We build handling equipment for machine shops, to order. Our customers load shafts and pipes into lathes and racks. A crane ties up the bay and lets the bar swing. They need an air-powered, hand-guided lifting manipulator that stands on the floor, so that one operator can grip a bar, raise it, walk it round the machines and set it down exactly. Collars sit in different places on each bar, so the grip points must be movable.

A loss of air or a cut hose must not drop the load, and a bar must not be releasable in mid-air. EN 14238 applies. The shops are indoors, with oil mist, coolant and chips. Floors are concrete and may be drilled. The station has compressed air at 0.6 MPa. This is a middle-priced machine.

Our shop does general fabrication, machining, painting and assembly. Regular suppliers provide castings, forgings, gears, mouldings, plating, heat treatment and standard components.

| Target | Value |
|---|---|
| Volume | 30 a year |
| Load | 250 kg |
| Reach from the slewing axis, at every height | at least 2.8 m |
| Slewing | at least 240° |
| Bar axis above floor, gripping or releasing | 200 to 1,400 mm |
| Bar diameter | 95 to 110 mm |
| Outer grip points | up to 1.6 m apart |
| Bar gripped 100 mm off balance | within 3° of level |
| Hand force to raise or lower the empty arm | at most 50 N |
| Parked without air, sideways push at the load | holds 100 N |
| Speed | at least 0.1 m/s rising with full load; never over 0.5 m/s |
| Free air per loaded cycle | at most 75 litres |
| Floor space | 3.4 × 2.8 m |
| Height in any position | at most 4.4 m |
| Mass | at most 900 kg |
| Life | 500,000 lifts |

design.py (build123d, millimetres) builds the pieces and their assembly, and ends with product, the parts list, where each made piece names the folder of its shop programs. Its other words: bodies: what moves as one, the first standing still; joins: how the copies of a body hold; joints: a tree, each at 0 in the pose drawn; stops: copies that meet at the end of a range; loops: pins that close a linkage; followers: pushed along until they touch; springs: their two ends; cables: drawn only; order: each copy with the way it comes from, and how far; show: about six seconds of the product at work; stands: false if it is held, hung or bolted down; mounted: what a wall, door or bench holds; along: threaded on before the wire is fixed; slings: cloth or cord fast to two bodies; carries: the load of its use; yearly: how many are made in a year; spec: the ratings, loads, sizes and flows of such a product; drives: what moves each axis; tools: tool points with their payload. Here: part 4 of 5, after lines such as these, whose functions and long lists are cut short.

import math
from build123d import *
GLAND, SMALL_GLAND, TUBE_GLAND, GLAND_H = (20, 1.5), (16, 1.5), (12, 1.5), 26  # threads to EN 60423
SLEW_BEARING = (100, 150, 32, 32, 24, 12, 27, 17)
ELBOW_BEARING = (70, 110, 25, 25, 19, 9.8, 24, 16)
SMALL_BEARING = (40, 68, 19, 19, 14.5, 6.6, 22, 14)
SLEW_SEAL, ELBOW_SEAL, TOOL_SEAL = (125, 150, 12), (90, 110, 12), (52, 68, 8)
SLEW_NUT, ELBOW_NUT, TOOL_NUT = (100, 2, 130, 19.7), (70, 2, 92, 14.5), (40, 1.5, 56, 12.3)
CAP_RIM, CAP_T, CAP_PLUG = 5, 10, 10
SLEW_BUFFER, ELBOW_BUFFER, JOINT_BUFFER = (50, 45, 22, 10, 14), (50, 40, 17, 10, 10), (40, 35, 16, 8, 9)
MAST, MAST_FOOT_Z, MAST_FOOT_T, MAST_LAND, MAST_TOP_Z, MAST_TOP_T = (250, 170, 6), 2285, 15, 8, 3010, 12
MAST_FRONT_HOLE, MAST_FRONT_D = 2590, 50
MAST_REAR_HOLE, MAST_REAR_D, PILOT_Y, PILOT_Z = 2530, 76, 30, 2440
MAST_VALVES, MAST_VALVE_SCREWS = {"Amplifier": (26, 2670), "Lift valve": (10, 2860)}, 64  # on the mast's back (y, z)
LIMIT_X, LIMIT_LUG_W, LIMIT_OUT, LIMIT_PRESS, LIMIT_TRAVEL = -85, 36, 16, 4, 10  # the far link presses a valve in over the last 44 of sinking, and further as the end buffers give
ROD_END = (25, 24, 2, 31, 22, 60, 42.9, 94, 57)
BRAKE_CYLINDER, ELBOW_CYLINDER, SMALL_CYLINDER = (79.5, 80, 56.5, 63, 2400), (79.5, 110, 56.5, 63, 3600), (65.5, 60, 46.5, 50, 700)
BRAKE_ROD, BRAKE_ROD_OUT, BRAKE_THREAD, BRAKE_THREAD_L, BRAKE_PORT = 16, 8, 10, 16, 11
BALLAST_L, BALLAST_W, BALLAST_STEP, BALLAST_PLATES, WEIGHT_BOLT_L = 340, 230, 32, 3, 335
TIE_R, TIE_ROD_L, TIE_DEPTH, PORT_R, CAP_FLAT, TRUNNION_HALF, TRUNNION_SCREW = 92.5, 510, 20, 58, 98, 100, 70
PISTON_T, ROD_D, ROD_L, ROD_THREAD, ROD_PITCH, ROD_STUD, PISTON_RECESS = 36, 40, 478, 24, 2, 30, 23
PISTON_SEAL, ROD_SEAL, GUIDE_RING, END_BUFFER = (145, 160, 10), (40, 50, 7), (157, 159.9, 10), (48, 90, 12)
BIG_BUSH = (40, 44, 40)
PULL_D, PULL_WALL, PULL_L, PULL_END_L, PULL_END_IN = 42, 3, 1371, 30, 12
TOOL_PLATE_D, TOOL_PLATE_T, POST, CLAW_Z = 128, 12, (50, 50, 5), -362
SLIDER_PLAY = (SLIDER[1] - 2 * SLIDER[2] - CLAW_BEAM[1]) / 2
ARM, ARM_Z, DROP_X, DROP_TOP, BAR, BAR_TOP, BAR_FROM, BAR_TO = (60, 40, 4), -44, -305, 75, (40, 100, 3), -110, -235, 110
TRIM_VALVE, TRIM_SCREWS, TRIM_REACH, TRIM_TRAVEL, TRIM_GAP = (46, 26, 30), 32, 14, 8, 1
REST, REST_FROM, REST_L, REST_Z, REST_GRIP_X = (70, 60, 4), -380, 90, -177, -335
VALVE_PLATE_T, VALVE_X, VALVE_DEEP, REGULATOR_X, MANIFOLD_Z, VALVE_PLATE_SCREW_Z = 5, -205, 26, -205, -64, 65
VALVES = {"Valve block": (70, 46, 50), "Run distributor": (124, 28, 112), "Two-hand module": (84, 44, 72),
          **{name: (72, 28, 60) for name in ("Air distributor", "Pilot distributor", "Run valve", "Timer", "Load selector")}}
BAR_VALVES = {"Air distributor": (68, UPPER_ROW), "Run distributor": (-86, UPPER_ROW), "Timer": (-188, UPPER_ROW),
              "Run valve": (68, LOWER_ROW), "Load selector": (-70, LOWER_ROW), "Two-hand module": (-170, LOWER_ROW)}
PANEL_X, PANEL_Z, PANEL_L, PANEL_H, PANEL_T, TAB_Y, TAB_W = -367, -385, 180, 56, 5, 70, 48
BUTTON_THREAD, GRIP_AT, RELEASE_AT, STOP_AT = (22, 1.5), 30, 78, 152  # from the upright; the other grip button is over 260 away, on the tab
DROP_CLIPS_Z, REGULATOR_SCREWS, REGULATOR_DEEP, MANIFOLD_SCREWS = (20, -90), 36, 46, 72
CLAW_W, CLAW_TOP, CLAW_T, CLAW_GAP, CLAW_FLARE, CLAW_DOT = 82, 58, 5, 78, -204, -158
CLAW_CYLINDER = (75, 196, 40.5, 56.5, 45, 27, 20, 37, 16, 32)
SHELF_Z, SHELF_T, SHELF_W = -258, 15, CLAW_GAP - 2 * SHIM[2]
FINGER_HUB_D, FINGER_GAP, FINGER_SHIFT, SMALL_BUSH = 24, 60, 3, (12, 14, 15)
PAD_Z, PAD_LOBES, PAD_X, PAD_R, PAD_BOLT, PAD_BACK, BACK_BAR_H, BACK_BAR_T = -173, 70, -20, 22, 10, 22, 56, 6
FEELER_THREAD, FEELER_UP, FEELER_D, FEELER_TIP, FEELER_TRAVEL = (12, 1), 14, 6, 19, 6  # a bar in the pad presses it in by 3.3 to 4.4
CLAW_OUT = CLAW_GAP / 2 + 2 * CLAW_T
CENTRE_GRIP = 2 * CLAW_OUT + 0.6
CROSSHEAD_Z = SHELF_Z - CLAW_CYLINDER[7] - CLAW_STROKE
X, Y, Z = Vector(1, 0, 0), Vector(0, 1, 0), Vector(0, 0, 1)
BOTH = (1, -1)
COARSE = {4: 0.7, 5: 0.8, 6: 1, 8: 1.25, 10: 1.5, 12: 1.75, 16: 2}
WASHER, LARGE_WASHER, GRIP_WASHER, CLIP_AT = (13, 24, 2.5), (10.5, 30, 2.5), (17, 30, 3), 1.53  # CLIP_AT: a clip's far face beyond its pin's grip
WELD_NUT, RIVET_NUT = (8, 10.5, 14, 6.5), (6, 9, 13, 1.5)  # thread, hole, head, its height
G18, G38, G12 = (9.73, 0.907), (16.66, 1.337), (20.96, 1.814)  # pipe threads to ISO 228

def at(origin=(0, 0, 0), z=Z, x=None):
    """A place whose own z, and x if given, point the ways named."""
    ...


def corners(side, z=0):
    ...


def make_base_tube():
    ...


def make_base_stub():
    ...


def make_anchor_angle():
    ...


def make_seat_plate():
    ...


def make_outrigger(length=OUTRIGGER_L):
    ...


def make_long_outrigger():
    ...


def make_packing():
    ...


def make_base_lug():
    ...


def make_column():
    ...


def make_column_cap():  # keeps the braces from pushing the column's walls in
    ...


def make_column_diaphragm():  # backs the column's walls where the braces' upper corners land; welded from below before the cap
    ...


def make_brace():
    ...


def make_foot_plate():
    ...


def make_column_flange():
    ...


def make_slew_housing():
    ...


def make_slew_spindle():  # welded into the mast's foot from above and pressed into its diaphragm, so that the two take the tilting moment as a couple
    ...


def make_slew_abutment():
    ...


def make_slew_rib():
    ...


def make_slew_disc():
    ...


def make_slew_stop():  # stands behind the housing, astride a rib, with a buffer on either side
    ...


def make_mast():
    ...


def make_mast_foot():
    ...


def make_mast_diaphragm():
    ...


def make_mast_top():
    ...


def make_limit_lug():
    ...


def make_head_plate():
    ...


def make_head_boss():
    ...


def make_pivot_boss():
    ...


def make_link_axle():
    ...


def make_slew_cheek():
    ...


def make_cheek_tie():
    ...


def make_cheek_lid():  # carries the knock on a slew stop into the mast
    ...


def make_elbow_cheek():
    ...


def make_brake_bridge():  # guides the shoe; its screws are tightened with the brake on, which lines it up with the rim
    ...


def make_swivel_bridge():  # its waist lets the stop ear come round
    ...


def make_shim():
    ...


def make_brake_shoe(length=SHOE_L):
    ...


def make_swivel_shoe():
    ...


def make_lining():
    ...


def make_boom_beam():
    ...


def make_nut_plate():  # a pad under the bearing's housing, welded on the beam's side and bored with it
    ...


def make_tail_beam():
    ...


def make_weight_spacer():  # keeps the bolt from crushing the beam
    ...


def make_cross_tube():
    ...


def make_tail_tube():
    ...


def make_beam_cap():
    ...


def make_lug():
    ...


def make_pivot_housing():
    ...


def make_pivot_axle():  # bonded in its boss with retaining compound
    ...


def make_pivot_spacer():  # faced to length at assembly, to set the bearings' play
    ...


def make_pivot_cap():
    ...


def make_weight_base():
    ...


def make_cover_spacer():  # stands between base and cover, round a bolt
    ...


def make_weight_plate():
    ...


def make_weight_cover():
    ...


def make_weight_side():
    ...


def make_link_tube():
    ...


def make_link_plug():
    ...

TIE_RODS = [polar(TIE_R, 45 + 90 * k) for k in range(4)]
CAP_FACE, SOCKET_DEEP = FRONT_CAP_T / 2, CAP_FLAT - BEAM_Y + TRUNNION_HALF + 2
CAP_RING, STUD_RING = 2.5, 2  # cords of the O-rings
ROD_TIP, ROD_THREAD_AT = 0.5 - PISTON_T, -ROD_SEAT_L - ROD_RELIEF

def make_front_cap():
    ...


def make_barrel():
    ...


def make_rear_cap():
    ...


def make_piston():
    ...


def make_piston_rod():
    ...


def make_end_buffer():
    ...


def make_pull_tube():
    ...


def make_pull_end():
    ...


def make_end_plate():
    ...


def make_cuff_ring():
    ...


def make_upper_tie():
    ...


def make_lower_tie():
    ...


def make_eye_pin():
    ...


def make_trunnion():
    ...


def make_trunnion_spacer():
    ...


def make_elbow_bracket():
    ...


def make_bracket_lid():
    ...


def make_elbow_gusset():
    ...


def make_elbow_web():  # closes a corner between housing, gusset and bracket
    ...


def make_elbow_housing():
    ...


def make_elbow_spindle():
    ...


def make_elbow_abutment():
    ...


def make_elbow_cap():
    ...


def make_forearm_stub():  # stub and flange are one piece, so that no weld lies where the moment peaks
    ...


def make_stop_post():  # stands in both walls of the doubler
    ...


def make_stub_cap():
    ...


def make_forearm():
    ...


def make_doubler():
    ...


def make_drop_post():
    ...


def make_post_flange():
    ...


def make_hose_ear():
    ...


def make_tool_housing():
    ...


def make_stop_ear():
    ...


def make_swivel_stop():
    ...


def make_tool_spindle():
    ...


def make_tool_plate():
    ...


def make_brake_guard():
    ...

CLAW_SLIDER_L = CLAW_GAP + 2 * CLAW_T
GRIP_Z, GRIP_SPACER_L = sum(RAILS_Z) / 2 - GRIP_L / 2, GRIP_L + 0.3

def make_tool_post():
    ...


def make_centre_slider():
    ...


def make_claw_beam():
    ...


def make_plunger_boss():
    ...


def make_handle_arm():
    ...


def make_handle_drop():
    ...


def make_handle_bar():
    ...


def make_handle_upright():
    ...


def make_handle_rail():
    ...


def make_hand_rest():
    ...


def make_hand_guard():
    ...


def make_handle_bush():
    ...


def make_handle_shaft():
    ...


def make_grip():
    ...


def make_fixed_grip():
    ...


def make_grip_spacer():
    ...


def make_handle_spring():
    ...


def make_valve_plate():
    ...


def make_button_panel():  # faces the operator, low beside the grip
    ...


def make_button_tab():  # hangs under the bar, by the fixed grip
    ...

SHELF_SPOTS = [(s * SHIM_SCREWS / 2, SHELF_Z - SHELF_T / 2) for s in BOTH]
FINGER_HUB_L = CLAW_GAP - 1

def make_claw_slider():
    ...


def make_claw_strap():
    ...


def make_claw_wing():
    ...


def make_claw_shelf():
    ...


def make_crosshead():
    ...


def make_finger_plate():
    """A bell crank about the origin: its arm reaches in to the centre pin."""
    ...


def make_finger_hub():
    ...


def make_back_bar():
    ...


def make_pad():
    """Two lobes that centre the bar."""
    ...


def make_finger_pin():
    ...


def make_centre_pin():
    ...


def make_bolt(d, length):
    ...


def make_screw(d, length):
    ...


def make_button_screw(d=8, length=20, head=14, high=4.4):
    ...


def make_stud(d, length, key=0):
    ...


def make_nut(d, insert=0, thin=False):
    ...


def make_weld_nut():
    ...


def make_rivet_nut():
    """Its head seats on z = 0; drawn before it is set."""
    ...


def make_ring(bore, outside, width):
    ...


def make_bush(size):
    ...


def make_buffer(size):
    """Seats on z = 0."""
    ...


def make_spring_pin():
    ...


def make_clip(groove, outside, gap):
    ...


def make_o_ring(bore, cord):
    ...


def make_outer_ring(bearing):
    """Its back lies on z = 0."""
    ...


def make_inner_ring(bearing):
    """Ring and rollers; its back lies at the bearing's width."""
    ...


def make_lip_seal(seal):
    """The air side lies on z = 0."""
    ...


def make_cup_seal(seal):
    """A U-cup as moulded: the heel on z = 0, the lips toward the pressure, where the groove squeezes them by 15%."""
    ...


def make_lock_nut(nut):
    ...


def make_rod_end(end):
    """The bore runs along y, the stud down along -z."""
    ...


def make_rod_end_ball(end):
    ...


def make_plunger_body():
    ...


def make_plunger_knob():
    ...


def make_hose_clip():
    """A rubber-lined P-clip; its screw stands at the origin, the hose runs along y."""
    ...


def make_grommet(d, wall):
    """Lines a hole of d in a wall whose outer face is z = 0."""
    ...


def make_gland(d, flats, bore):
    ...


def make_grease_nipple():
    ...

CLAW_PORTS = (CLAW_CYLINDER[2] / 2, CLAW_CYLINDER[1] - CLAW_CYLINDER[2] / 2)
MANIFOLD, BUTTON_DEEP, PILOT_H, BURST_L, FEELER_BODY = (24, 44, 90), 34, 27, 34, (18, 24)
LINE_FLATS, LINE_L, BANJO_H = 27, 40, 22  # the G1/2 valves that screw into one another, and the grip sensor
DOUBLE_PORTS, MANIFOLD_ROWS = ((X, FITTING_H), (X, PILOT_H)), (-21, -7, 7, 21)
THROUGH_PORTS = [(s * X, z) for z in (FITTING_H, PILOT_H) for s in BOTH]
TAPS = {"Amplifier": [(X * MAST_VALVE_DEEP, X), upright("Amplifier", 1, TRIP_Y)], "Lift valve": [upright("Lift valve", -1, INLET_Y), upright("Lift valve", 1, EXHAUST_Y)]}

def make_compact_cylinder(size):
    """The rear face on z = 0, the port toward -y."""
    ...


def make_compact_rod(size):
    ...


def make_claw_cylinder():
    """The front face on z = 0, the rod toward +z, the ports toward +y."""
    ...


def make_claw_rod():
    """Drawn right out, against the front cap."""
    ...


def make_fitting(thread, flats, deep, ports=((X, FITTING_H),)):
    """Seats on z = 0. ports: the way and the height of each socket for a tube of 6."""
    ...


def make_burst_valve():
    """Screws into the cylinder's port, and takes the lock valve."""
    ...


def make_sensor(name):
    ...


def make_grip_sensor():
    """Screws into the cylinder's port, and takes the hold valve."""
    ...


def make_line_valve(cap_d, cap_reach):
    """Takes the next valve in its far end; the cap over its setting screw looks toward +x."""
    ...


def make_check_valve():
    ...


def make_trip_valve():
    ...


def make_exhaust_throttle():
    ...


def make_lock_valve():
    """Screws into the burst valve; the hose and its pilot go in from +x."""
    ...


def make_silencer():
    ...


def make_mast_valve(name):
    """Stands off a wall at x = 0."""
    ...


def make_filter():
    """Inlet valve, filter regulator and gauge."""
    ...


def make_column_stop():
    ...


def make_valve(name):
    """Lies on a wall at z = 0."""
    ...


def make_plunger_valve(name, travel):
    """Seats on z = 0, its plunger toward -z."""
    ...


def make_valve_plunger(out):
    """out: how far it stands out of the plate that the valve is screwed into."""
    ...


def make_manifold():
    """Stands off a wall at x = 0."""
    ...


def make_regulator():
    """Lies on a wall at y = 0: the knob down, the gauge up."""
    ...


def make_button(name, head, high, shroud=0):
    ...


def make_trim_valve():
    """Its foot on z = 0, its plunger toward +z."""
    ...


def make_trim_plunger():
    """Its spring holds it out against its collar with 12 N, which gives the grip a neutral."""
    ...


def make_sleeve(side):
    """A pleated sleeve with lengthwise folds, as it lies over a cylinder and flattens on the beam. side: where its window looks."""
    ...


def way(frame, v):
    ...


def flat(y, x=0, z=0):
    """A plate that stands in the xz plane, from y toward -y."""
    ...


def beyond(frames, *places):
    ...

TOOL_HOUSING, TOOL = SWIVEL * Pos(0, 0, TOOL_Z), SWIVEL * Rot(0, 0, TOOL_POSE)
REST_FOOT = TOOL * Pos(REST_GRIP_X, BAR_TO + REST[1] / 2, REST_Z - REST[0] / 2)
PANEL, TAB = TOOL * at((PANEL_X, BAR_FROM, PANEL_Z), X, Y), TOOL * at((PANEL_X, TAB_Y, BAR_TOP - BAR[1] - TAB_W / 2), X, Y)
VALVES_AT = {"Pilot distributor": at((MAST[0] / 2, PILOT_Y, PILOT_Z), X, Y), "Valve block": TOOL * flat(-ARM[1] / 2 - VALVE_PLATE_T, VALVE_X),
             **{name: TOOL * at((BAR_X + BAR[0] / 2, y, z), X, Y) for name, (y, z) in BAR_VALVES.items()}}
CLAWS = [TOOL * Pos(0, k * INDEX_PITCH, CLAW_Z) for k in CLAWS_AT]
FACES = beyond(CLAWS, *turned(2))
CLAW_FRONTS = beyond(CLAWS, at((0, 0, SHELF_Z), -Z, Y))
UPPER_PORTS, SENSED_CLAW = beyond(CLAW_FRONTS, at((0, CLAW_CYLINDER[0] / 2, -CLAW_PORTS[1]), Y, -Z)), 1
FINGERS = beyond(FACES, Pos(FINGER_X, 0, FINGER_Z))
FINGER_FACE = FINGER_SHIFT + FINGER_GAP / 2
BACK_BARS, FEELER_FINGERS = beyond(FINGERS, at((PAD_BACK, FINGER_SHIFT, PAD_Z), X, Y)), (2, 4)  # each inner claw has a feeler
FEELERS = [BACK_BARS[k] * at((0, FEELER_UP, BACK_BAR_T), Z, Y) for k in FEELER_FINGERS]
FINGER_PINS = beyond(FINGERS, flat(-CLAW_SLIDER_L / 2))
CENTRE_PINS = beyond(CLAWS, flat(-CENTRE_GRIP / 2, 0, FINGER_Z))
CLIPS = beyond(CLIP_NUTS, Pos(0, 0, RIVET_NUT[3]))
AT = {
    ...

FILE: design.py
    "Hand rest": [TOOL * at((REST_FROM, BAR_TO + REST[1] / 2, REST_Z), X, Z)],
    "Fixed grip": [REST_FOOT * Pos(0, 0, -GRIP_SPACER_L)],
    "Grip spacer": [REST_FOOT * Pos(0, 0, -GRIP_SPACER_L)],
    "Grip washer": [REST_FOOT * at((0, 0, -GRIP_SPACER_L), -Z)],
    "Grip bolt": [REST_FOOT * at((0, 0, -GRIP_SPACER_L - GRIP_WASHER[2]), -Z)],
    "Grip nut": [REST_FOOT * Pos(0, 0, REST[2])],
    "Button panel": [PANEL],
    "Button tab": [TAB],
    "Push button": [PANEL * at((GRIP_AT, 0, 0), -Z), TAB * at((0, 0, 0), -Z)],
    "Release button": [PANEL * at((RELEASE_AT, 0, 0), -Z)],
    "Stop button": [PANEL * at((STOP_AT, 0, 0), -Z)],
    "Valve plate": [TOOL * flat(-ARM[1] / 2)],
    "Valve plate screw": [TOOL * flat(-ARM[1] / 2 - VALVE_PLATE_T, DROP_X, VALVE_PLATE_SCREW_Z)],
    **{name: [frame] for name, frame in VALVES_AT.items()},
    "Valve screw": [frame * Pos(s * VALVES[name][2] / 2, 0, VALVE_DEEP) for name, frame in VALVES_AT.items() for s in BOTH],
    "Regulator": [TOOL * Pos(REGULATOR_X, ARM[1] / 2, ARM_Z)],
    "Regulator screw": [TOOL * at((REGULATOR_X + s * REGULATOR_SCREWS / 2, ARM[1] / 2 + REGULATOR_DEEP, ARM_Z), Y) for s in BOTH],
    "Manifold": [TOOL * Pos(POST[0] / 2, 0, MANIFOLD_Z)],
    "Manifold screw": [TOOL * at((POST[0] / 2 + MANIFOLD[0], 0, MANIFOLD_Z + s * MANIFOLD_SCREWS / 2), X) for s in BOTH],
    # claws
    "Claw slider": beyond(CLAWS, flat(CLAW_SLIDER_L / 2, 0, -SLIDER_PLAY)),
    "Claw strap": beyond(FACES, flat(-CLAW_SLIDER_L / 2)),
    "Claw wing": beyond(FACES, flat(-CLAW_GAP / 2)),
    "Claw shelf": beyond(CLAWS, Pos(0, 0, SHELF_Z - SHELF_T)),
    "Shelf screw": beyond(FACES, *[flat(-CLAW_OUT, x, z) for x, z in SHELF_SPOTS]),
    "Claw cylinder": CLAW_FRONTS,
    "Claw rod": CLAW_FRONTS,
    "Cylinder screw": beyond(CLAW_FRONTS, *[Pos(v) for v in corners(CLAW_CYLINDER[3], SHELF_T)]),
    "Claw valve": beyond(CLAW_FRONTS, at((0, CLAW_CYLINDER[0] / 2, -CLAW_PORTS[0]), Y, X - 2 * Z)),
    "Grip sensor": [UPPER_PORTS[SENSED_CLAW]],
    "Hold valve": [mouth * Pos(0, 0, BANJO_H * (k == SENSED_CLAW)) for k, mouth in enumerate(UPPER_PORTS)],
    "Crosshead": beyond(CLAWS, Pos(0, 0, CROSSHEAD_Z)),
    "Centre pin": CENTRE_PINS,
    "Centre clip": beyond(CENTRE_PINS, Pos(0, 0, -CENTRE_GRIP - CLIP_AT)),
    "Finger plate": beyond(FINGERS, flat(FINGER_FACE + CLAW_T), flat(FINGER_FACE - FINGER_GAP)),
    "Finger hub": beyond(FINGERS, flat(FINGER_HUB_L / 2)),
    "Finger bush": beyond(FINGERS, *[at((0, s * FINGER_HUB_L / 2, 0), -s * Y) for s in BOTH]),
    "Back bar": BACK_BARS,
    "Feeler valve": FEELERS,
    "Feeler plunger": FEELERS,
    "Pad": beyond(FINGERS, flat(FINGER_FACE, 0, PAD_Z)),
    "Pad bolt": beyond(FINGERS, flat(FINGER_FACE - FINGER_GAP - CLAW_T, PAD_BOLT, PAD_Z)),
    "Pad nut": beyond(FINGERS, at((PAD_BOLT, FINGER_FACE + CLAW_T, PAD_Z), Y)),
    "Finger pin": FINGER_PINS,
    "Finger clip": beyond(FINGER_PINS, Pos(0, 0, -CLAW_SLIDER_L - CLIP_AT)),
}


def placed(piece, name):
    return [place * piece for place in AT[name]]


if __name__ == "__main__":
    assembly = Compound(children=[
        *placed(make_base_tube(), "Base tube"),  # Base tube
        *placed(make_base_stub(), "Base stub"),  # Base stub
        *placed(make_anchor_angle(), "Anchor angle"),  # Anchor angle
        *placed(make_seat_plate(), "Seat plate"),  # Seat plate
        *placed(make_packing(), "Packing"),  # Packing
        *placed(make_long_outrigger(), "Long outrigger"),  # Long outrigger
        *placed(make_outrigger(), "Outrigger"),  # Outrigger
        *placed(make_base_lug(), "Base lug"),  # Base lug
        *placed(make_column(), "Column"),  # Column
        *placed(make_column_cap(), "Column cap"),  # Column cap
        *placed(make_column_diaphragm(), "Column diaphragm"),  # Column diaphragm
        *placed(make_brace(), "Brace"),  # Brace
        *placed(make_foot_plate(), "Foot plate"),  # Foot plate
        *placed(make_bolt(16, 30), "Foot bolt"),  # Foot bolt
        *placed(make_column_flange(), "Column flange"),  # Column flange
        *placed(make_bolt(12, 55), "Flange bolt"),  # Flange bolt
        *placed(make_nut(12), "Flange nut"),  # Flange nut
        *placed(make_filter(), "Filter regulator"),  # Filter regulator
        *placed(make_column_stop(), "Column stop"),  # Column stop
        *placed(make_screw(6, 10), "Filter screw"),  # Filter screw
        *placed(make_gland(GLAND[0], 24, 12), "Gland"),  # Gland
        *placed(make_gland(TUBE_GLAND[0], 15, 4), "Tube gland"),  # Tube gland
        *placed(make_slew_housing(), "Slew housing"),  # Slew housing
        *placed(make_slew_rib(), "Slew rib"),  # Slew rib
        *placed(make_slew_disc(), "Slew disc"),  # Slew disc
        *placed(make_outer_ring(SLEW_BEARING), "Slew outer ring"),  # Slew outer ring
        *placed(make_inner_ring(SLEW_BEARING), "Slew inner ring"),  # Slew inner ring
        *placed(make_lip_seal(SLEW_SEAL), "Slew seal"),  # Slew seal
        *placed(make_slew_spindle(), "Slew spindle"),  # Slew spindle
        *placed(make_slew_abutment(), "Slew abutment"),  # Slew abutment
        *placed(make_lock_nut(SLEW_NUT), "Slew nut"),  # Slew nut
        *placed(make_grease_nipple(), "Grease nipple"),  # Grease nipple
        *placed(make_slew_stop(), "Slew stop"),  # Slew stop
        *placed(make_buffer(SLEW_BUFFER), "Stop buffer"),  # Stop buffer
        *placed(make_mast_foot(), "Mast foot"),  # Mast foot
        *placed(make_mast(), "Mast"),  # Mast
        *placed(make_mast_diaphragm(), "Mast diaphragm"),  # Mast diaphragm
        *placed(make_bolt(12, 20), "Mast plug"),  # Mast plug
        *placed(make_mast_top(), "Mast top"),  # Mast top
        *placed(make_head_plate(), "Head plate"),  # Head plate
        *placed(make_head_boss(), "Head boss"),  # Head boss
        *placed(make_bush(BIG_BUSH), "Trunnion bush"),  # Trunnion bush
        *placed(make_pivot_boss(), "Pivot boss"),  # Pivot boss
        *placed(make_link_axle(), "Link axle"),  # Link axle
        *placed(make_mast_valve("Amplifier"), "Amplifier"),  # Amplifier
        *placed(make_mast_valve("Lift valve"), "Lift valve"),  # Lift valve
        *placed(make_screw(6, 55), "Amplifier screw"),  # Amplifier screw
        *placed(make_trip_valve(), "Trip valve"),  # Trip valve
        *placed(make_line_valve(12, 26), "Inlet throttle"),  # Inlet throttle
        *placed(make_check_valve(), "Check valve"),  # Check valve
        *placed(make_line_valve(20, 34), "Back-pressure valve"),  # Back-pressure valve
        *placed(make_exhaust_throttle(), "Exhaust throttle"),  # Exhaust throttle
        *placed(make_limit_lug(), "Limit lug"),  # Limit lug
        *placed(make_plunger_valve("Limit valve", LIMIT_TRAVEL), "Limit valve"),  # Limit valve
        *placed(make_valve_plunger(LIMIT_OUT), "Limit plunger"),  # Limit plunger
        *placed(make_grommet(MAST_FRONT_D, MAST[2]), "Front grommet"),  # Front grommet
        *placed(make_grommet(MAST_REAR_D, MAST[2]), "Rear grommet"),  # Rear grommet
        *placed(make_slew_cheek(), "Slew cheek"),  # Slew cheek
        *placed(make_cheek_tie(), "Cheek tie"),  # Cheek tie
        *placed(make_cheek_lid(), "Cheek lid"),  # Cheek lid
        *placed(make_elbow_cheek(), "Elbow cheek"),  # Elbow cheek
        *placed(make_brake_bridge(), "Brake bridge"),  # Brake bridge
        *placed(make_screw(8, 20), "Bridge screw"),  # Bridge screw
        *placed(make_shim(), "Shim"),  # Shim
        *placed(make_compact_cylinder(BRAKE_CYLINDER), "Brake cylinder"),  # Brake cylinder
        *placed(make_compact_rod(BRAKE_CYLINDER), "Brake rod"),  # Brake rod
        *placed(make_screw(6, 90), "Brake screw"),  # Brake screw
        *placed(make_compact_cylinder(ELBOW_CYLINDER), "Elbow cylinder"),  # Elbow cylinder
        *placed(make_compact_rod(ELBOW_CYLINDER), "Elbow rod"),  # Elbow rod
        *placed(make_screw(6, 120), "Elbow screw"),  # Elbow screw
        *placed(make_brake_shoe(), "Brake shoe"),  # Brake shoe
        *placed(make_lining(), "Brake lining"),  # Brake lining
        *placed(make_fitting(G18[0], 13, 6, DOUBLE_PORTS), "Brake fitting"),  # Brake fitting
        *placed(make_compact_cylinder(SMALL_CYLINDER), "Swivel cylinder"),  # Swivel cylinder
        *placed(make_compact_rod(SMALL_CYLINDER), "Swivel rod"),  # Swivel rod
        *placed(make_swivel_shoe(), "Swivel shoe"),  # Swivel shoe
        *placed(make_screw(6, 75), "Guard screw"),  # Guard screw
        *placed(make_buffer(ELBOW_BUFFER), "Elbow buffer"),  # Elbow buffer
        *placed(make_buffer(JOINT_BUFFER), "Joint buffer"),  # Joint buffer
        *placed(make_boom_beam(), "Boom beam"),  # Boom beam
        *placed(make_nut_plate(), "Nut plate"),  # Nut plate
        *placed(make_tail_beam(), "Tail beam"),  # Tail beam
        *placed(make_cross_tube(), "Cross tube"),  # Cross tube
        *placed(make_tail_tube(), "Tail tube"),  # Tail tube
        *placed(make_beam_cap(), "Beam cap"),  # Beam cap
        *placed(make_lug(), "Lug"),  # Lug
        *placed(make_pivot_axle(), "Pivot axle"),  # Pivot axle
        *placed(make_pivot_spacer(), "Pivot spacer"),  # Pivot spacer
        *placed(make_pivot_housing(), "Pivot housing"),  # Pivot housing
        *placed(make_screw(8, 20), "Housing screw"),  # Housing screw
        *placed(make_outer_ring(SMALL_BEARING), "Pivot outer ring"),  # Pivot outer ring
        *placed(make_inner_ring(SMALL_BEARING), "Pivot inner ring"),  # Pivot inner ring
        *placed(make_pivot_cap(), "Pivot cap"),  # Pivot cap
        *placed(make_bolt(12, 25), "Pivot bolt"),  # Pivot bolt
        *placed(make_weight_base(), "Weight base"),  # Weight base
        *placed(make_weight_plate(), "Weight plate"),  # Weight plate
        *placed(make_cover_spacer(), "Cover spacer"),  # Cover spacer
        *placed(make_weight_cover(), "Weight cover"),  # Weight cover
        *placed(make_weight_side(), "Weight side"),  # Weight side
        *placed(make_weight_spacer(), "Weight spacer"),  # Weight spacer
        *placed(make_ring(*WASHER), "Weight washer"),  # Weight washer
        *placed(make_stud(12, WEIGHT_BOLT_L), "Weight bolt"),  # Weight bolt
        *placed(make_nut(12, 3.6), "Weight nut"),  # Weight nut
        *placed(make_link_tube(), "Link tube"),  # Link tube
        *placed(make_link_plug(), "Link plug"),  # Link plug
        *placed(make_nut(24, thin=True), "Link nut"),  # Link nut
        *placed(make_rod_end(ROD_END), "Link eye"),  # Link eye
        *placed(make_rod_end_ball(ROD_END), "Link ball"),  # Link ball
        *placed(make_ring(*LARGE_WASHER), "Link washer"),  # Link washer
        *placed(make_screw(10, 20), "Link screw"),  # Link screw
        *placed(make_trunnion(), "Trunnion"),  # Trunnion
        *placed(make_trunnion_spacer(), "Trunnion spacer"),  # Trunnion spacer
        *placed(make_screw(8, 40), "Trunnion screw"),  # Trunnion screw
        *placed(make_front_cap(), "Front cap"),  # Front cap
        *placed(make_o_ring(156, CAP_RING), "Cap ring"),  # Cap ring
        *placed(make_bush(BIG_BUSH), "Rod bush"),  # Rod bush
        *placed(make_cup_seal(ROD_SEAL), "Rod seal"),  # Rod seal
        *placed(make_cup_seal(ROD_SEAL), "Rod wiper"),  # Rod wiper
        *placed(make_end_buffer(), "End buffer"),  # End buffer
        *placed(make_barrel(), "Barrel"),  # Barrel
        *placed(make_rear_cap(), "Rear cap"),  # Rear cap
        *placed(make_stud(10, TIE_ROD_L), "Tie rod"),  # Tie rod
        *placed(make_nut(10), "Tie nut"),  # Tie nut
        *placed(make_silencer(), "Silencer"),  # Silencer
        *placed(make_burst_valve(), "Burst valve"),  # Burst valve
        *placed(make_lock_valve(), "Lock valve"),  # Lock valve
        *placed(make_sensor("Load sensor"), "Load sensor"),  # Load sensor
        *placed(make_sensor("Overload sensor"), "Overload sensor"),  # Overload sensor
        *placed(make_piston(), "Piston"),  # Piston
        *placed(make_cup_seal(PISTON_SEAL), "Piston seal"),  # Piston seal
        *placed(make_ring(*GUIDE_RING), "Guide ring"),  # Guide ring
        *placed(make_piston_rod(), "Piston rod"),  # Piston rod
        *placed(make_o_ring(21, STUD_RING), "Stud ring"),  # Stud ring
        *placed(make_nut(24), "Piston nut"),  # Piston nut
        *placed(make_pull_end(), "Pull end"),  # Pull end
        *placed(make_pull_tube(), "Pull tube"),  # Pull tube
        *placed(make_end_plate(), "End plate"),  # End plate
        *placed(make_cuff_ring(), "Cuff ring"),  # Cuff ring
        *placed(make_nut(24, thin=True), "Lift nut"),  # Lift nut
        *placed(make_rod_end(ROD_END), "Lift eye"),  # Lift eye
        *placed(make_rod_end_ball(ROD_END), "Lift ball"),  # Lift ball
        *placed(make_eye_pin(), "Eye pin"),  # Eye pin
        *placed(make_clip(23.9, 30, 4), "Eye circlip"),  # Eye circlip
        *placed(make_upper_tie(), "Upper tie"),  # Upper tie
        *placed(make_lower_tie(), "Lower tie"),  # Lower tie
        *placed(make_bolt(8, 16), "Tie bolt"),  # Tie bolt
        *placed(make_bolt(8, 12), "Plate bolt"),  # Plate bolt
        *placed(make_sleeve(1), "Far sleeve"),  # Far sleeve
        *placed(make_sleeve(-1), "Near sleeve"),  # Near sleeve
        *placed(make_elbow_bracket(), "Elbow bracket"),  # Elbow bracket
        *placed(make_bracket_lid(), "Bracket lid"),  # Bracket lid
        *placed(make_elbow_gusset(), "Elbow gusset"),  # Elbow gusset
        *placed(make_elbow_web(), "Elbow web"),  # Elbow web
        *placed(make_elbow_housing(), "Elbow housing"),  # Elbow housing
        *placed(make_outer_ring(ELBOW_BEARING), "Elbow outer ring"),  # Elbow outer ring
        *placed(make_inner_ring(ELBOW_BEARING), "Elbow inner ring"),  # Elbow inner ring
        *placed(make_lip_seal(ELBOW_SEAL), "Elbow seal"),  # Elbow seal
        *placed(make_elbow_spindle(), "Elbow spindle"),  # Elbow spindle
        *placed(make_elbow_abutment(), "Elbow abutment"),  # Elbow abutment
        *placed(make_lock_nut(ELBOW_NUT), "Elbow nut"),  # Elbow nut
        *placed(make_elbow_cap(), "Elbow cap"),  # Elbow cap
        *placed(make_bolt(CAP_PLUG, 10), "Cap plug"),  # Cap plug
        *placed(make_screw(10, 35), "Drum screw"),  # Drum screw
        *placed(make_forearm_stub(), "Forearm stub"),  # Forearm stub
        *placed(make_stub_cap(), "Stub cap"),  # Stub cap
        *placed(make_forearm(), "Forearm"),  # Forearm
        *placed(make_doubler(), "Doubler"),  # Doubler
        *placed(make_stop_post(), "Stop post"),  # Stop post
        *placed(make_drop_post(), "Drop post"),  # Drop post
        *placed(make_post_flange(), "Post flange"),  # Post flange
        *placed(make_hose_ear(), "Hose ear"),  # Hose ear
        *placed(make_gland(SMALL_GLAND[0], 20, 10), "Union"),  # Union
        *placed(make_rivet_nut(), "Rivet nut"),  # Rivet nut
        *placed(make_hose_clip(), "Hose clip"),  # Hose clip
        *placed(make_screw(6, 20), "Clip screw"),  # Clip screw
        *placed(make_tool_housing(), "Tool housing"),  # Tool housing
        *placed(make_screw(8, 30), "Post screw"),  # Post screw
        *placed(make_stop_ear(), "Stop ear"),  # Stop ear
        *placed(make_outer_ring(SMALL_BEARING), "Tool outer ring"),  # Tool outer ring
        *placed(make_inner_ring(SMALL_BEARING), "Tool inner ring"),  # Tool inner ring
        *placed(make_lip_seal(TOOL_SEAL), "Tool seal"),  # Tool seal
        *placed(make_tool_spindle(), "Tool spindle"),  # Tool spindle
        *placed(make_lock_nut(TOOL_NUT), "Tool nut"),  # Tool nut
        *placed(make_screw(8, 25), "Hub screw"),  # Hub screw
        *placed(make_tool_plate(), "Tool plate"),  # Tool plate
        *placed(make_swivel_bridge(), "Swivel bridge"),  # Swivel bridge
        *placed(make_swivel_stop(), "Swivel stop"),  # Swivel stop
        *placed(make_brake_guard(), "Brake guard"),  # Brake guard
        *placed(make_tool_post(), "Tool post"),  # Tool post
        *placed(make_centre_slider(), "Centre slider"),  # Centre slider
        *placed(make_weld_nut(), "Weld nut"),  # Weld nut
        *placed(make_claw_beam(), "Claw beam"),  # Claw beam
        *placed(make_stud(8, 12, 4), "Beam screw"),  # Beam screw
        *placed(make_screw(4, 6), "End screw"),  # End screw
        *placed(make_plunger_boss(), "Plunger boss"),  # Plunger boss
        *placed(make_plunger_body(), "Plunger body"),  # Plunger body
        *placed(make_plunger_knob(), "Plunger knob"),  # Plunger knob
        *placed(make_handle_arm(), "Handle arm"),  # Handle arm
        *placed(make_handle_drop(), "Handle drop"),  # Handle drop
        *placed(make_handle_bar(), "Handle bar"),  # Handle bar
        *placed(make_handle_upright(), "Handle upright"),  # Handle upright
        *placed(make_handle_rail(), "Handle rail"),  # Handle rail
        *placed(make_hand_guard(), "Hand guard"),  # Hand guard
        *placed(make_handle_bush(), "Handle bush"),  # Handle bush
        *placed(make_handle_spring(), "Handle spring"),  # Handle spring
        *placed(make_handle_shaft(), "Handle shaft"),  # Handle shaft
        *placed(make_grip(), "Grip"),  # Grip
        *placed(make_spring_pin(), "Grip pin"),  # Grip pin
        *placed(make_trim_valve(), "Trim valve"),  # Trim valve
        *placed(make_trim_plunger(), "Trim plunger"),  # Trim plunger
        *placed(make_screw(4, 12), "Trim screw"),  # Trim screw
        *placed(make_hand_rest(), "Hand rest"),  # Hand rest
        *placed(make_fixed_grip(), "Fixed grip"),  # Fixed grip
        *placed(make_grip_spacer(), "Grip spacer"),  # Grip spacer
        *placed(make_ring(*GRIP_WASHER), "Grip washer"),  # Grip washer
        *placed(make_bolt(16, 160), "Grip bolt"),  # Grip bolt
        *placed(make_nut(16), "Grip nut"),  # Grip nut
        *placed(make_button_panel(), "Button panel"),  # Button panel
        *placed(make_button_tab(), "Button tab"),  # Button tab
        *placed(make_button("Push button", 24, 13), "Push button"),  # Push button
        *placed(make_button("Release button", 24, 13, 20), "Release button"),  # Release button
        *placed(make_button("Stop button", 40, 30), "Stop button"),  # Stop button
        *placed(make_valve_plate(), "Valve plate"),  # Valve plate
        *placed(make_screw(6, 10), "Valve plate screw"),  # Valve plate screw
        *placed(make_valve("Valve block"), "Valve block"),  # Valve block
        *placed(make_valve("Air distributor"), "Air distributor"),  # Air distributor
        *placed(make_valve("Run valve"), "Run valve"),  # Run valve
        *placed(make_valve("Run distributor"), "Run distributor"),  # Run distributor
        *placed(make_valve("Timer"), "Timer"),  # Timer
        *placed(make_valve("Pilot distributor"), "Pilot distributor"),  # Pilot distributor
        *placed(make_valve("Two-hand module"), "Two-hand module"),  # Two-hand module
        *placed(make_valve("Load selector"), "Load selector"),  # Load selector
        *placed(make_screw(4, 30), "Valve screw"),  # Valve screw
        *placed(make_regulator(), "Regulator"),  # Regulator
        *placed(make_screw(4, 50), "Regulator screw"),  # Regulator screw
        *placed(make_manifold(), "Manifold"),  # Manifold
        *placed(make_screw(5, 30), "Manifold screw"),  # Manifold screw
        *placed(make_claw_slider(), "Claw slider"),  # Claw slider
        *placed(make_claw_strap(), "Claw strap"),  # Claw strap
        *placed(make_claw_wing(), "Claw wing"),  # Claw wing
        *placed(make_claw_shelf(), "Claw shelf"),  # Claw shelf
        *placed(make_button_screw(), "Shelf screw"),  # Shelf screw
        *placed(make_claw_cylinder(), "Claw cylinder"),  # Claw cylinder
        *placed(make_claw_rod(), "Claw rod"),  # Claw rod
        *placed(make_screw(8, 30), "Cylinder screw"),  # Cylinder screw
        *placed(make_fitting(G38[0], 19, 8, DOUBLE_PORTS), "Claw valve"),  # Claw valve
        *placed(make_grip_sensor(), "Grip sensor"),  # Grip sensor
        *placed(make_fitting(G38[0], 19, 8, THROUGH_PORTS), "Hold valve"),  # Hold valve
        *placed(make_crosshead(), "Crosshead"),  # Crosshead
        *placed(make_centre_pin(), "Centre pin"),  # Centre pin
        *placed(make_clip(10, 20, 8.3), "Centre clip"),  # Centre clip
        *placed(make_finger_plate(), "Finger plate"),  # Finger plate
        *placed(make_finger_hub(), "Finger hub"),  # Finger hub
        *placed(make_bush(SMALL_BUSH), "Finger bush"),  # Finger bush
        *placed(make_back_bar(), "Back bar"),  # Back bar
        *placed(make_plunger_valve("Feeler valve", FEELER_TRAVEL), "Feeler valve"),  # Feeler valve
        *placed(make_valve_plunger(PAD_BACK - PAD_X + FEELER_TIP), "Feeler plunger"),  # Feeler plunger
        *placed(make_pad(), "Pad"),  # Pad
        *placed(make_bolt(8, 80), "Pad bolt"),  # Pad bolt
        *placed(make_nut(8, 2.4), "Pad nut"),  # Pad nut
        *placed(make_finger_pin(), "Finger pin"),  # Finger pin
        *placed(make_clip(10, 20, 8.3), "Finger clip"),  # Finger clip
    ])


# ================================================================ the product
def each(*names):
    return [f"{name}-{k + 1}" for name in names for k in range(len(AT[name]))]


def share(k, of, *names):
    """The copies that belong to the k-th of several like units."""
    return [copy for name in names for i, copy in enumerate(each(name)) if i * of // len(AT[name]) == k]


def place(copy):
    name, number = copy.rsplit("-", 1)
    return AT[name][int(number) - 1]


def joined(kind, *pairs):
    """Joins unit by unit; each side of a pair is a piece's name or a list of copies."""
    joins = []
    for pair in pairs:
        many, few = sorted([each(side) if isinstance(side, str) else side for side in pair], key=len, reverse=True)
        joins += [[copy, few[i * len(few) // len(many)], kind] for i, copy in enumerate(many)]
    return joins


def put(copies, along=Z, travel=60, **words):
    """Steps for copies that come in along a direction of their own."""
    steps = {}
    for copy in each(copies) if isinstance(copies, str) else copies:
        steps.setdefault(tuple(round(v, 6) for v in way(place(copy), along)), []).append(copy)
    return [{"put": names, "from": list(v), "travel": travel, **words} for v, names in steps.items()]


def put_from_outside(name, centre, travel):
    """Steps for screws and nuts on a circle that are brought in sideways, and then along their axis."""
    return [{"put": [copy], "path": [list(way(place(copy), Z * travel)), list(Vector(*tuple(place(copy).position - centre)[:2]).normalized() * 200)]} for copy in each(name)]


def group(name, steps, along=None, travel=100, **words):
    """Built aside, then brought in."""
    return [{"group": name, "steps": steps}, {"put": ["@" + name], **({"from": list(along), "travel": travel} if along else {}), **words}]


def made(material, finish, *names, **words):
    return {name: {"folder": name.lower().replace(" ", "_"), "material": material, "finish": finish, **words} for name in names}


def standard(size, *names, finish="zinc steel"):
    return {name: {"bought": size, "finish": finish} for name in names}


def bought(what, material, finish, grams, *threads, **words):
    return {"bought": what, "material": material, "finish": finish, "grams": grams, **({"threads": list(threads)} if threads else {}), **words}


def thread(male, size, start, end):
    return {"male": male, "d": size[0], "pitch": size[1], "from": list(start), "to": list(end)}


def stud_thread(size, start, end):
    return thread(True, size, (0, 0, start), (0, 0, end))


def bore_thread(size, start, end):
    return thread(False, size, (0, 0, start), (0, 0, end))


def taper_bearing(name, code, size, outer, inner):
    what = f"taper roller bearing {code}, {size[0]} x {size[1]} x {size[2]}"
    return {f"{name} {part} ring": bought(what, "bearing steel 100Cr6", "ground steel", grams) for part, grams in (("outer", outer), ("inner", inner))}


def swivel_set(name, nut, seal, nut_grams, seal_grams):
    return {f"{name} nut": bought(f"self-locking slotted nut GUK M{nut[0]} x {nut[1]}", "steel", "zinc steel", nut_grams, bore_thread(nut, 0, nut[3])),
            f"{name} seal": bought("shaft seal DIN 3760 {} x {} x {}".format(*seal), "rubber NBR", "black rubber", seal_grams)}


def rod_end(name, end, eye, ball):
    what = f"rod end M{end[1]} x {end[2]}, male, bore {end[0]}"
    return {f"{name} eye": bought(what, "steel", "zinc steel", eye, stud_thread(end[1:3], end[8] - end[7], -end[7])), f"{name} ball": bought(what, "bearing steel 100Cr6", "chrome", ball)}


def compact_cylinder(name, size, kind, case, rod):
    side, length, _, bore, spring = size
    what, top = f"{kind} air cylinder {bore} x 5, pushed out by a spring of {spring} N, drawn in by 0.45 MPa", length + BRAKE_ROD_OUT
    return {f"{name} cylinder": bought(what, "aluminium", "anodised aluminium", case, thread(False, G18, (0, -side / 2, length - BRAKE_PORT), (0, 7.5 - side / 2, length - BRAKE_PORT))),
            f"{name} rod": bought(what, "stainless steel", "chrome", rod, bore_thread((BRAKE_THREAD, COARSE[BRAKE_THREAD]), top, top - BRAKE_THREAD_L))}


def damper(size, joules, grams):
    return bought(f"elastomer end-stop damper {size[0]} x {size[1]}, stroke {size[2]}, {joules} J, stud M{size[3]}", "rubber", "black rubber", grams, stud_thread((size[3], COARSE[size[3]]), 0, -size[4]))


def button(what, finish, grams):
    return bought(what, "polyamide", finish, grams, stud_thread(BUTTON_THREAD, 0, -PANEL_T - 2))


def mast_valve(name, what, grams):
    return bought(what, "aluminium", "anodised aluminium", grams, *[thread(False, G12, mouth, mouth - out * 12) for mouth, out in TAPS[name]])


def line_valve(what, grams, female=False):
    return bought(what, "brass", "nickel", grams, stud_thread(G12, 0, -10), *[bore_thread(G12, LINE_L, LINE_L - 12)] * female)


def hinge(name, on, moves, origin, axis, span=None, **words):
    return {"name": name, "type": "hinge", "on": on, "moves": moves, "at": list(origin), "axis": list(axis), **({"range": span} if span else {}), **words}


def slide(name, on, moves, frame, along, span, **words):
    return {"name": name, "type": "slide", "on": on, "moves": moves, "at": list(frame.position), "axis": list(way(frame, along)), "range": span, **words}


YELLOW, GREY, BLACK, RED = "#f0d416 paint", "#59626c paint", "#1b1b1d paint", "#d8281c plastic"
S235, S355, C45, ALLOY, ALUMINIUM = "mild steel S235", "structural steel S355", "steel C45", "alloy steel 42CrMo4", "aluminium 6061-T6"
CLAW_SPRING = (800, 1200)  # N at the crosshead, shut and open
CLAW_AIR, PLUNGER = "ISO 15552 air cylinder 63 x 40, retracted by a spring of {} to {} N".format(*CLAW_SPRING), "index plunger M16 x 1.5, pin 8"
TRIM = "plunger-operated pressure regulator for tube 4, relieving: 0 to 5 bar over 7 of travel, 12 to 20 N"
FEELER, LIMIT = (f"3/2 plunger valve M12 x 1 for tube 4, sprung {rest}, switching after 2 of its {travel} of travel" for rest, travel in (("shut", FEELER_TRAVEL), ("open", LIMIT_TRAVEL)))
PULL_THREAD = (ROD_THREAD, ROD_PITCH)

PIECES = {
    **made(S235, YELLOW, "Base tube", "Base stub", "Anchor angle", "Seat plate", "Base lug", "Brake bridge", "Beam cap",
           "Weight base", "Weight plate", "Weight cover", "Weight side", "Weight spacer", "Cover spacer", "Upper tie", "Lower tie", "Cuff ring", "Stub cap", "Hose ear", "Brake guard", "Plunger boss",
           "Handle arm", "Handle drop", "Handle bar", "Handle upright", "Handle rail", "Hand guard", "Hand rest", "Button panel", "Button tab", "Valve plate", "Claw shelf", "Back bar"),
    **made(S355, YELLOW, "Slew cheek", "Cheek tie", "Cheek lid", "Elbow cheek", "Nut plate", "Stop post", "Swivel bridge", "Swivel stop"),
    **made(S355, YELLOW, "Boom beam", "Tail beam", "Cross tube", "Tail tube", "Lug", "Link tube", "Link plug", "End plate", "Pull tube", "Forearm stub", "Forearm", "Doubler",
           "Drop post", "Post flange", "Tool plate", "Tool post", "Centre slider", "Claw beam", "Claw slider", "Claw strap", "Claw wing", "Finger hub"),
    **made("wear steel 450 HB", YELLOW, "Finger plate"),  # hard, for the centre pin's sake

    **made(S355, YELLOW, "Pull end", threads=[bore_thread(PULL_THREAD, 0, PULL_END_L + PULL_END_IN)]),
    **made(S235, BLACK, "Outrigger", "Long outrigger", "Packing"),
    **made(S235, GREY, "Brace", "Foot plate", "Slew rib", "Limit lug", "Bracket lid", "Elbow cap"),
    **made(S355, GREY, "Column", "Column cap", "Column diaphragm", "Column flange", "Slew housing", "Slew disc", "Slew spindle", "Mast foot", "Mast", "Mast top", "Head plate", "Head boss", "Pivot boss", "Link axle",
           "Pivot housing", "Elbow bracket", "Elbow gusset", "Elbow housing", "Elbow web", "Slew stop", "Mast diaphragm"),
    **made(S355, "blackened steel", "Tool housing", "Stop ear"),
    **made(ALLOY, "blackened steel", "Elbow spindle", "Tool spindle", "Pivot axle", "Trunnion", "Eye pin", "Finger pin", "Centre pin"),
    **made(C45, "blackened steel", "Pivot cap", "Pivot spacer", "Trunnion spacer", "Slew abutment", "Elbow abutment"),
    **made(S235, "zinc steel", "Grip spacer"),
    **made(C45, "zinc steel", "Brake shoe", "Swivel shoe", "Crosshead"),
    **made(C45, "chrome", "Piston rod", threads=[stud_thread(PULL_THREAD, ROD_L + 4, ROD_L + ROD_STUD), stud_thread(PULL_THREAD, ROD_THREAD_AT, ROD_TIP)]),
    **made("stainless steel 304", "stainless steel", "Handle shaft", "Handle spring", "Shim"),
    **made(ALUMINIUM, "black anodised aluminium", "Barrel"),
    **made(ALUMINIUM, "black anodised aluminium", "Front cap", threads=[thread(False, (10, COARSE[10]), v - Z * CAP_FACE, v + Z * (TIE_DEPTH - CAP_FACE)) for v in TIE_RODS]),
    **made(ALUMINIUM, YELLOW, "Rear cap"),
    **made(ALUMINIUM, "aluminium", "Piston"),
    **made("acetal (POM)", "black plastic", "Grip", "Fixed grip", "Handle bush"),
    **made("TPU", RED, "Pad"),  # cast polyurethane, 90 Shore A
    **made("rubber NBR", "black rubber", "End buffer"),
    # Bolts are of class 8.8 and socket screws 10.9. Those without a locking nut go in with threadlocker, and pipe threads with sealant.
    **standard("ISO4017 M16x30", "Foot bolt"), **standard("ISO4017 M10x10", "Cap plug"), **standard("ISO4017 M16x160", "Grip bolt"), **standard("ISO4017 M12x55", "Flange bolt"),
    **standard("ISO4017 M12x25", "Pivot bolt"), **standard(f"ROD M12x{WEIGHT_BOLT_L}", "Weight bolt"), **standard("ISO4017 M8x16", "Tie bolt"), **standard("ISO4017 M8x80", "Pad bolt"),
    **standard("ISO4017 M12x20", "Mast plug"), **standard("ISO4017 M8x12", "Plate bolt"), **standard("ISO4762 M10x35", "Drum screw"), **standard("ISO4762 M10x20", "Link screw"),
    **standard("ISO4762 M8x40", "Trunnion screw"), **standard("ISO4762 M8x30", "Post screw", "Cylinder screw"), **standard("ISO4762 M8x25", "Hub screw"), **standard("ISO4762 M8x20", "Housing screw", "Bridge screw"),
    **standard("ISO4762 M6x90", "Brake screw"), **standard("ISO4762 M6x120", "Elbow screw"), **standard("ISO4762 M6x75", "Guard screw"), **standard("ISO4762 M6x55", "Amplifier screw"), **standard("ISO4762 M6x20", "Clip screw"),
    **standard("ISO4762 M6x10", "Filter screw", "Valve plate screw"), **standard("ISO4762 M5x30", "Manifold screw"), **standard("ISO4762 M4x50", "Regulator screw"), **standard("ISO4762 M4x30", "Valve screw"),
    **standard("ISO4762 M4x12", "Trim screw"), **standard("ISO4762 M4x6", "End screw"), **standard("ISO7380 M8x20", "Shelf screw"),
    **standard("ISO4026 M8x12", "Beam screw"), **standard(f"ROD M10x{TIE_ROD_L}", "Tie rod"), **standard("ISO7089 M12", "Weight washer"), **standard("ISO7040 M12", "Weight nut"),
    **standard("ISO7089 M16", "Grip washer"), **standard("ISO4032 M16", "Grip nut"), **standard("ISO4032 M12", "Flange nut"), **standard("ISO4032 M10", "Tie nut"), **standard("ISO7040 M8", "Pad nut"),
    **standard("ISO4035 M24x2", "Link nut", "Lift nut"), **standard("ISO4032 M24x2", "Piston nut"), **standard("DIN6799 10", "Finger clip", "Centre clip"),
    **standard("ORING 156x2.5", "Cap ring", finish="black rubber"), **standard("ORING 21x2", "Stud ring", finish="black rubber"),
    **taper_bearing("Slew", 32020, SLEW_BEARING, 600, 1300), **taper_bearing("Elbow", 32014, ELBOW_BEARING, 280, 560),
    **taper_bearing("Tool", 32008, SMALL_BEARING, 89, 181), **taper_bearing("Pivot", 32008, SMALL_BEARING, 89, 181),
    **swivel_set("Slew", SLEW_NUT, SLEW_SEAL, 700, 100), **swivel_set("Elbow", ELBOW_NUT, ELBOW_SEAL, 240, 65), **swivel_set("Tool", TOOL_NUT, TOOL_SEAL, 85, 20),
    **rod_end("Link", ROD_END, 481, 169), **rod_end("Lift", ROD_END, 481, 169),
    **compact_cylinder("Brake", BRAKE_CYLINDER, "two-piston compact", 1450, 110), **compact_cylinder("Elbow", ELBOW_CYLINDER, "three-piston compact", 1990, 150), **compact_cylinder("Swivel", SMALL_CYLINDER, "compact", 640, 80),
    "Claw cylinder": bought(CLAW_AIR, "aluminium", "anodised aluminium", 1700, *[thread(False, (8, COARSE[8]), v, v - Z * 16) for v in corners(CLAW_CYLINDER[3])],
                            *[thread(False, G38, (0, CLAW_CYLINDER[0] / 2, -z), (0, CLAW_CYLINDER[0] / 2 - 10, -z)) for z in CLAW_PORTS]),
    "Claw rod": bought(CLAW_AIR, "steel", "chrome", 530, stud_thread((CLAW_CYLINDER[8], 1.5), SHELF_Z - CROSSHEAD_Z, SHELF_Z - CROSSHEAD_Z + CLAW_CYLINDER[9])),
    "Grease nipple": bought("grease nipple DIN 71412 M6 x 1", "steel", "zinc steel", 3, stud_thread((6, 1), 0, -5.5)),
    "Stop buffer": damper(SLEW_BUFFER, 160, 80),
    "Elbow buffer": damper(ELBOW_BUFFER, 160, 72),
    "Joint buffer": damper(JOINT_BUFFER, 60, 42),
    "Grip pin": bought("slotted spring pin ISO 8752 5 x 28, heavy duty", "spring steel", "blackened steel", 2.6),
    "Weld nut": bought("hexagon weld nut DIN 929 M8", S235, YELLOW, 6, bore_thread((8, COARSE[8]), WELD_NUT[3], -0.8)),
    "Rivet nut": bought("blind rivet nut M6, flat head, sheet 3-5.5, steel", "steel", "zinc steel", 4.7, bore_thread((6, COARSE[6]), -10, -16.5)),
    "Brake lining": bought("moulded friction lining 36 x 14 x 4, friction 0.42", "bakelite", "#4a4038 plastic", 3.6),
    "Link washer": bought("large washer ISO 7093 M10", "steel", "zinc steel", 12),
    "Eye circlip": bought("external circlip DIN 471 25 x 1.2", "spring steel", "blackened steel", 2, flexible=True),
    **{name: bought("wrapped composite bush 40 x 44 x 40", "steel, lined with bronze and PTFE", "bronze", 79) for name in ("Trunnion bush", "Rod bush")},
    "Finger bush": bought("wrapped composite bush 12 x 14 x 15", "steel, lined with bronze and PTFE", "bronze", 5),
    "Piston seal": bought("low-friction pneumatic piston seal 160 x 145 x 10", "rubber NBR", "black rubber", 30),
    "Rod seal": bought("low-friction pneumatic rod seal 40 x 50 x 7", "rubber NBR", "black rubber", 5),
    "Rod wiper": bought("rod wiper 40 x 50 x 7", "rubber NBR", "black rubber", 5),
    "Guide ring": bought("slit guide ring 160 x 10 x 1.5", "PTFE", "#6b5a3c plastic", 16, flexible=True),
    **{name: bought(f"pleated sleeve with a zip and elastic cuffs, 230 x 2250, window {side}", "fabric", "glossy black plastic", 1400) for name, side in (("Far sleeve", "left"), ("Near sleeve", "right"))},
    **{f"{name} grommet": bought(f"grommet for a hole of {d}", "rubber EPDM", "black rubber", d // 4) for name, d in (("Front", MAST_FRONT_D), ("Rear", MAST_REAR_D))},
    "Gland": bought("cable gland M20 x 1.5, for 7 to 13", "polyamide", "black plastic", 10, stud_thread(GLAND, 0, -8)),
    "Tube gland": bought("cable gland M12 x 1.5, for 3 to 6.5", "polyamide", "black plastic", 4, stud_thread(TUBE_GLAND, 0, -8)),
    "Hose clip": bought("rubber-lined hose clip 20 x 15, for M6", "steel", "zinc steel", 16),
    "Plunger body": bought(PLUNGER, "steel", "blackened steel", 35, stud_thread((16, 1.5), -1, -26)),
    "Plunger knob": bought(PLUNGER, "steel pin, polyamide knob", "black plastic", 35),
    "Filter regulator": bought("air service unit G1/2, 10 bar: lockable inlet valve, filter regulator with drain, gauge, a tapping for tube 4", "aluminium", "#3c4a63 paint", 1300),
    "Column stop": bought("3/2 latching mushroom stop valve in a case, open until it is struck, for tube 4", "aluminium", RED, 380),
    "Amplifier": mast_valve("Amplifier", "pilot-operated precision regulator G1/2, 10 bar", 750),
    "Lift valve": mast_valve("Lift valve", "air-piloted proportional 3/3 valve G1/2 on its sub-base, sprung to a closed centre, pilots 1.5 to 5 bar, 10 bar", 850),
    "Trip valve": line_valve("piloted 2/2 blocking valve G1/2, sprung shut both ways, open over 1.5 bar of pilot, for tube 16, 10 bar", 160),
    "Inlet throttle": line_valve("lockable throttle G1/2, male and female, set to 1.5 litres a second and bar", 150, True),
    "Check valve": line_valve("check valve G1/2 for tube 12, with a branch for tube 8 ahead of it, 10 bar", 150),
    "Back-pressure valve": line_valve("relief valve G1/2, male and female, set to 1.4 bar", 190, True),
    "Exhaust throttle": bought("exhaust throttle with silencer G1/2", "brass", "brass", 70, stud_thread(G12, 0, -10)),
    "Limit valve": bought(LIMIT, "brass", "nickel", 55, stud_thread(FEELER_THREAD, 0, 0.5 - BACK_BAR_T)),
    "Limit plunger": bought(LIMIT, "stainless steel", "stainless steel", 9),
    "Burst valve": bought("air fuse G3/8, male and female, 10 bar", "brass", "nickel", 70, stud_thread(G38, 0, -9), bore_thread(G38, BURST_L, BURST_L - 11)),
    "Lock valve": bought("piloted 2/2 blocking valve G3/8, sprung shut both ways, for tube 12, pilot for tube 4, 10 bar", "brass", "nickel", 120, stud_thread(G38, 0, -9)),
    **{name: bought(f"pneumatic threshold sensor G1/8 for tube 4, open under {bar} bar, vented above", "brass and PBT", "black plastic", 60, stud_thread(G18, 0, -7))
       for name, bar in (("Load sensor", 1.7), ("Overload sensor", 5.4))},
    "Grip sensor": bought("pneumatic end-of-stroke sensor G3/8, male and female, for tube 4, open under 0.5 bar", "brass and PBT", "black plastic", 70, stud_thread(G38, 0, -8), bore_thread(G38, BANJO_H, BANJO_H - 10)),
    "Silencer": bought("sintered silencer G1/8", "bronze", "bronze", 8, stud_thread(G18, 0, -6)),
    "Brake fitting": bought("double push-in elbow G1/8 for tube 6", "brass and PBT", "black plastic", 20, stud_thread(G18, 0, -6)),
    "Claw valve": bought("pilot-operated check valve G3/8 for tube 6, 10 bar", "brass and PBT", "black plastic", 50, stud_thread(G38, 0, -8)),
    "Hold valve": bought("pilot-operated check valve G3/8 for tube 6, line and pilot led through, 10 bar", "brass and PBT", "black plastic", 60, stud_thread(G38, 0, -8)),
    "Union": bought("cable gland M16 x 1.5, for 5 to 10", "polyamide", "black plastic", 7, stud_thread(SMALL_GLAND, 0, -8)),
    "Valve block": bought("two 3/2 single-pilot valves G1/8, sprung to exhaust, with separate inlets and exhaust throttles, on one sub-base, 10 bar", "aluminium", "anodised aluminium", 200),
    "Air distributor": bought("push-in distributor, two ports for tube 8, one for tube 6 and one for tube 4", "aluminium", "black anodised aluminium", 120),
    "Run valve": bought("3/2 pressure sequence valve for tube 8, open over 5.2 bar of pilot, sprung to exhaust", "aluminium", "anodised aluminium", 150),
    "Run distributor": bought("push-in distributor, one inlet for tube 8 and six outlets", "aluminium", "black anodised aluminium", 200),
    "Pilot distributor": bought("push-in distributor, one port for tube 6 and three for tube 4", "aluminium", "black anodised aluminium", 120),
    "Timer": bought("3/2 time-delay valve for tube 4, set to 1 s", "aluminium", "#2a2c30 paint", 120),
    "Two-hand module": bought("pneumatic two-hand control module, EN 574 type IIIA, for tube 4", "aluminium", "#2a2c30 paint", 220),
    "Load selector": bought("5/2 double-pilot valve with a detent and two inlets, pilots from 1 bar, on a sub-base for tube 4", "aluminium", "anodised aluminium", 140),
    "Manifold": bought("two-way push-in distributor block for tube 6", "aluminium", "black anodised aluminium", 240),
    "Regulator": bought("precision regulator G1/8 with gauge, back-flow and a locking knob, 0.1 to 2.5 bar", "aluminium", "#2a2c30 paint", 330),
    "Push button": button("3/2 push-button valve M22 for tube 4", "black plastic", 40),
    "Release button": button("shrouded push button M22 with two 3/2 valves, both sprung shut, for tube 4", "#2f55b4 plastic", 55),
    "Stop button": button("3/2 latching mushroom stop valve M22, open until it is struck, for tube 4", RED, 55),
    "Feeler valve": bought(FEELER, "brass", "nickel", 55, stud_thread(FEELER_THREAD, 0, 0.5 - BACK_BAR_T)),
    "Feeler plunger": bought(FEELER, "stainless steel", "stainless steel", 18),
    "Trim valve": bought(TRIM, "aluminium", "#2a2c30 paint", 90, *[thread(False, (4, COARSE[4]), (s * TRIM_SCREWS / 2, 0, 0), (s * TRIM_SCREWS / 2, 0, 10)) for s in BOTH]),
    "Trim plunger": bought(TRIM, "stainless steel", "stainless steel", 14),
}

AXLE_SET = ("Pivot boss", "Link axle", "Pivot axle", "Pivot spacer", "Pivot inner ring", "Pivot cap", "Pivot bolt", "Link washer", "Link screw")
BRAKE_SET = ("Brake bridge", "Bridge screw")
CLIP_SETS = [share(k, len(CLIPS), "Rivet nut", "Hose clip", "Clip screw") for k in range(len(CLIPS))]
BRIDGE_SHIMS, SHELF_SHIMS = [share(k, 6, "Shim") for k in range(2)], [share(k, 6, "Shim") for k in range(2, 6)]
SENSOR_SETS = [each("Grip sensor") * (k == SENSED_CLAW) for k in range(len(CLAWS))]
FEELER_SETS = {n: [f"Feeler valve-{k + 1}", f"Feeler plunger-{k + 1}"] for k, n in enumerate(FEELER_FINGERS)}
BODIES = {
    "base": ["Base tube-1"],
    "mast": [*each("Slew spindle", "Slew abutment", "Slew inner ring", "Slew nut", "Mast foot", "Mast", "Mast diaphragm", "Mast plug", "Mast top", "Head plate", "Head boss", "Trunnion bush",
                   *MAST_VALVES, "Amplifier screw", "Trip valve", "Inlet throttle", "Check valve", "Back-pressure valve", "Exhaust throttle", "Pilot distributor", "Limit lug", "Limit valve",
                   "Slew cheek", "Cheek tie", "Cheek lid", "Front grommet", "Rear grommet"),
             *share(0, 2, *AXLE_SET, *BRAKE_SET), *each("Brake cylinder", "Brake screw"), *BRIDGE_SHIMS[0], *each("Link ball")[::2], *each("Valve screw")[:2], "Brake fitting-1"],
    "boom": [*each("Boom beam", "Nut plate", "Tail beam", "Cross tube", "Tail tube", "Beam cap", "Lug", "Pivot housing", "Housing screw", "Pivot outer ring", "Eye pin", "Eye circlip", "Lift ball",
                   "Weight base", "Weight plate", "Cover spacer", "Weight cover", "Weight side", "Weight spacer", "Weight washer", "Weight bolt", "Weight nut"), *sum(CLIP_SETS[5:], [])],
    **{f"link {k + 1}": share(k, 2, "Link tube", "Link plug", "Link nut", "Link eye") for k in range(2)},
    "barrels": each("Trunnion", "Trunnion spacer", "Trunnion screw", "Front cap", "Cap ring", "Rod bush", "Rod seal", "Rod wiper", "End buffer", "Barrel", "Rear cap", "Tie rod", "Tie nut",
                    "Silencer", "Burst valve", "Lock valve", "Load sensor", "Overload sensor"),
    "pistons": each("Piston", "Piston seal", "Guide ring", "Piston rod", "Stud ring", "Piston nut", "Pull end", "Pull tube", "End plate", "Cuff ring", "Lift nut", "Lift eye",
                    "Upper tie", "Lower tie", "Tie bolt", "Plate bolt", "Far sleeve", "Near sleeve"),
    "bracket": [*each("Elbow bracket", "Bracket lid", "Elbow gusset", "Elbow web", "Elbow housing", "Elbow outer ring", "Elbow seal", "Elbow cap", "Cap plug", "Elbow cheek"),
                *share(1, 2, *AXLE_SET, *BRAKE_SET), *each("Elbow cylinder", "Elbow screw"), *BRIDGE_SHIMS[1], *each("Elbow buffer"), *each("Link ball")[1::2], "Brake fitting-2", *CLIP_SETS[0]],
    "forearm": [*each("Elbow spindle", "Elbow abutment", "Elbow inner ring", "Elbow nut", "Drum screw", "Forearm stub", "Stub cap", "Forearm", "Doubler", "Stop post", "Drop post", "Post flange",
                      "Hose ear", "Union", "Tool housing", "Stop ear", "Post screw", "Tool outer ring", "Tool seal"), *CLIP_SETS[1], *CLIP_SETS[2]],
    "tool": [*each("Tool inner ring", "Tool spindle", "Tool nut", "Hub screw", "Tool plate", "Swivel bridge", "Swivel stop", "Brake guard", "Swivel cylinder", "Guard screw", "Tool post", "Centre slider",
                   "Claw beam", "Beam screw", "Weld nut", "End screw", "Handle arm", "Handle drop", "Handle bar", "Handle upright", "Handle rail", "Hand guard", "Handle bush", "Handle spring",
                   "Trim valve", "Trim screw", "Hand rest", "Fixed grip", "Grip spacer", "Grip washer", "Grip bolt", "Grip nut", "Button panel", "Button tab", "Push button", "Release button", "Stop button",
                   "Valve plate", "Valve plate screw", "Valve block", *BAR_VALVES, "Regulator", "Regulator screw", "Manifold", "Manifold screw"),
             *each("Valve screw")[2:], *each("Joint buffer"), "Brake fitting-3", *CLIP_SETS[3], *CLIP_SETS[4],
             *share(0, 5, "Plunger boss", "Plunger body", "Plunger knob")],  # with its set screws slack and this knob pulled, the beam too can be shifted
    **{f"carriage {k + 1}": [*share(k, 4, "Claw slider", "Claw strap", "Claw wing", "Claw shelf", "Shelf screw", "Claw cylinder", "Cylinder screw", "Claw valve", "Hold valve", "Finger pin", "Finger clip"),
                             *SHELF_SHIMS[k], *SENSOR_SETS[k], *share(k + 1, 5, "Plunger boss", "Plunger body")] for k in range(4)},
    **{f"knob {k + 1}": share(k + 1, 5, "Plunger knob") for k in range(4)},
    "handle": each("Handle shaft", "Grip", "Grip pin"),
    "lower plunger": ["Trim plunger-1"],
    "upper plunger": ["Trim plunger-2"],
    "limit plunger": ["Limit plunger-1"],
    "slew shoe": ["Brake rod-1", "Brake shoe-1", *share(0, 3, "Brake lining")],
    "elbow shoe": ["Elbow rod-1", "Brake shoe-2", *share(1, 3, "Brake lining")],
    "swivel shoe": ["Swivel rod-1", "Swivel shoe-1", *share(2, 3, "Brake lining")],
    **{f"crosshead {k + 1}": share(k, 4, "Claw rod", "Crosshead", "Centre pin", "Centre clip") for k in range(4)},
    **{f"finger {k + 1}": [*share(k, 8, "Finger plate", "Finger hub", "Finger bush", "Back bar", "Pad", "Pad bolt", "Pad nut"), *FEELER_SETS.get(k, [])[:1]] for k in range(8)},
    **{f"feeler {k + 1}": [plunger] for k, plunger in enumerate(each("Feeler plunger"))},
}
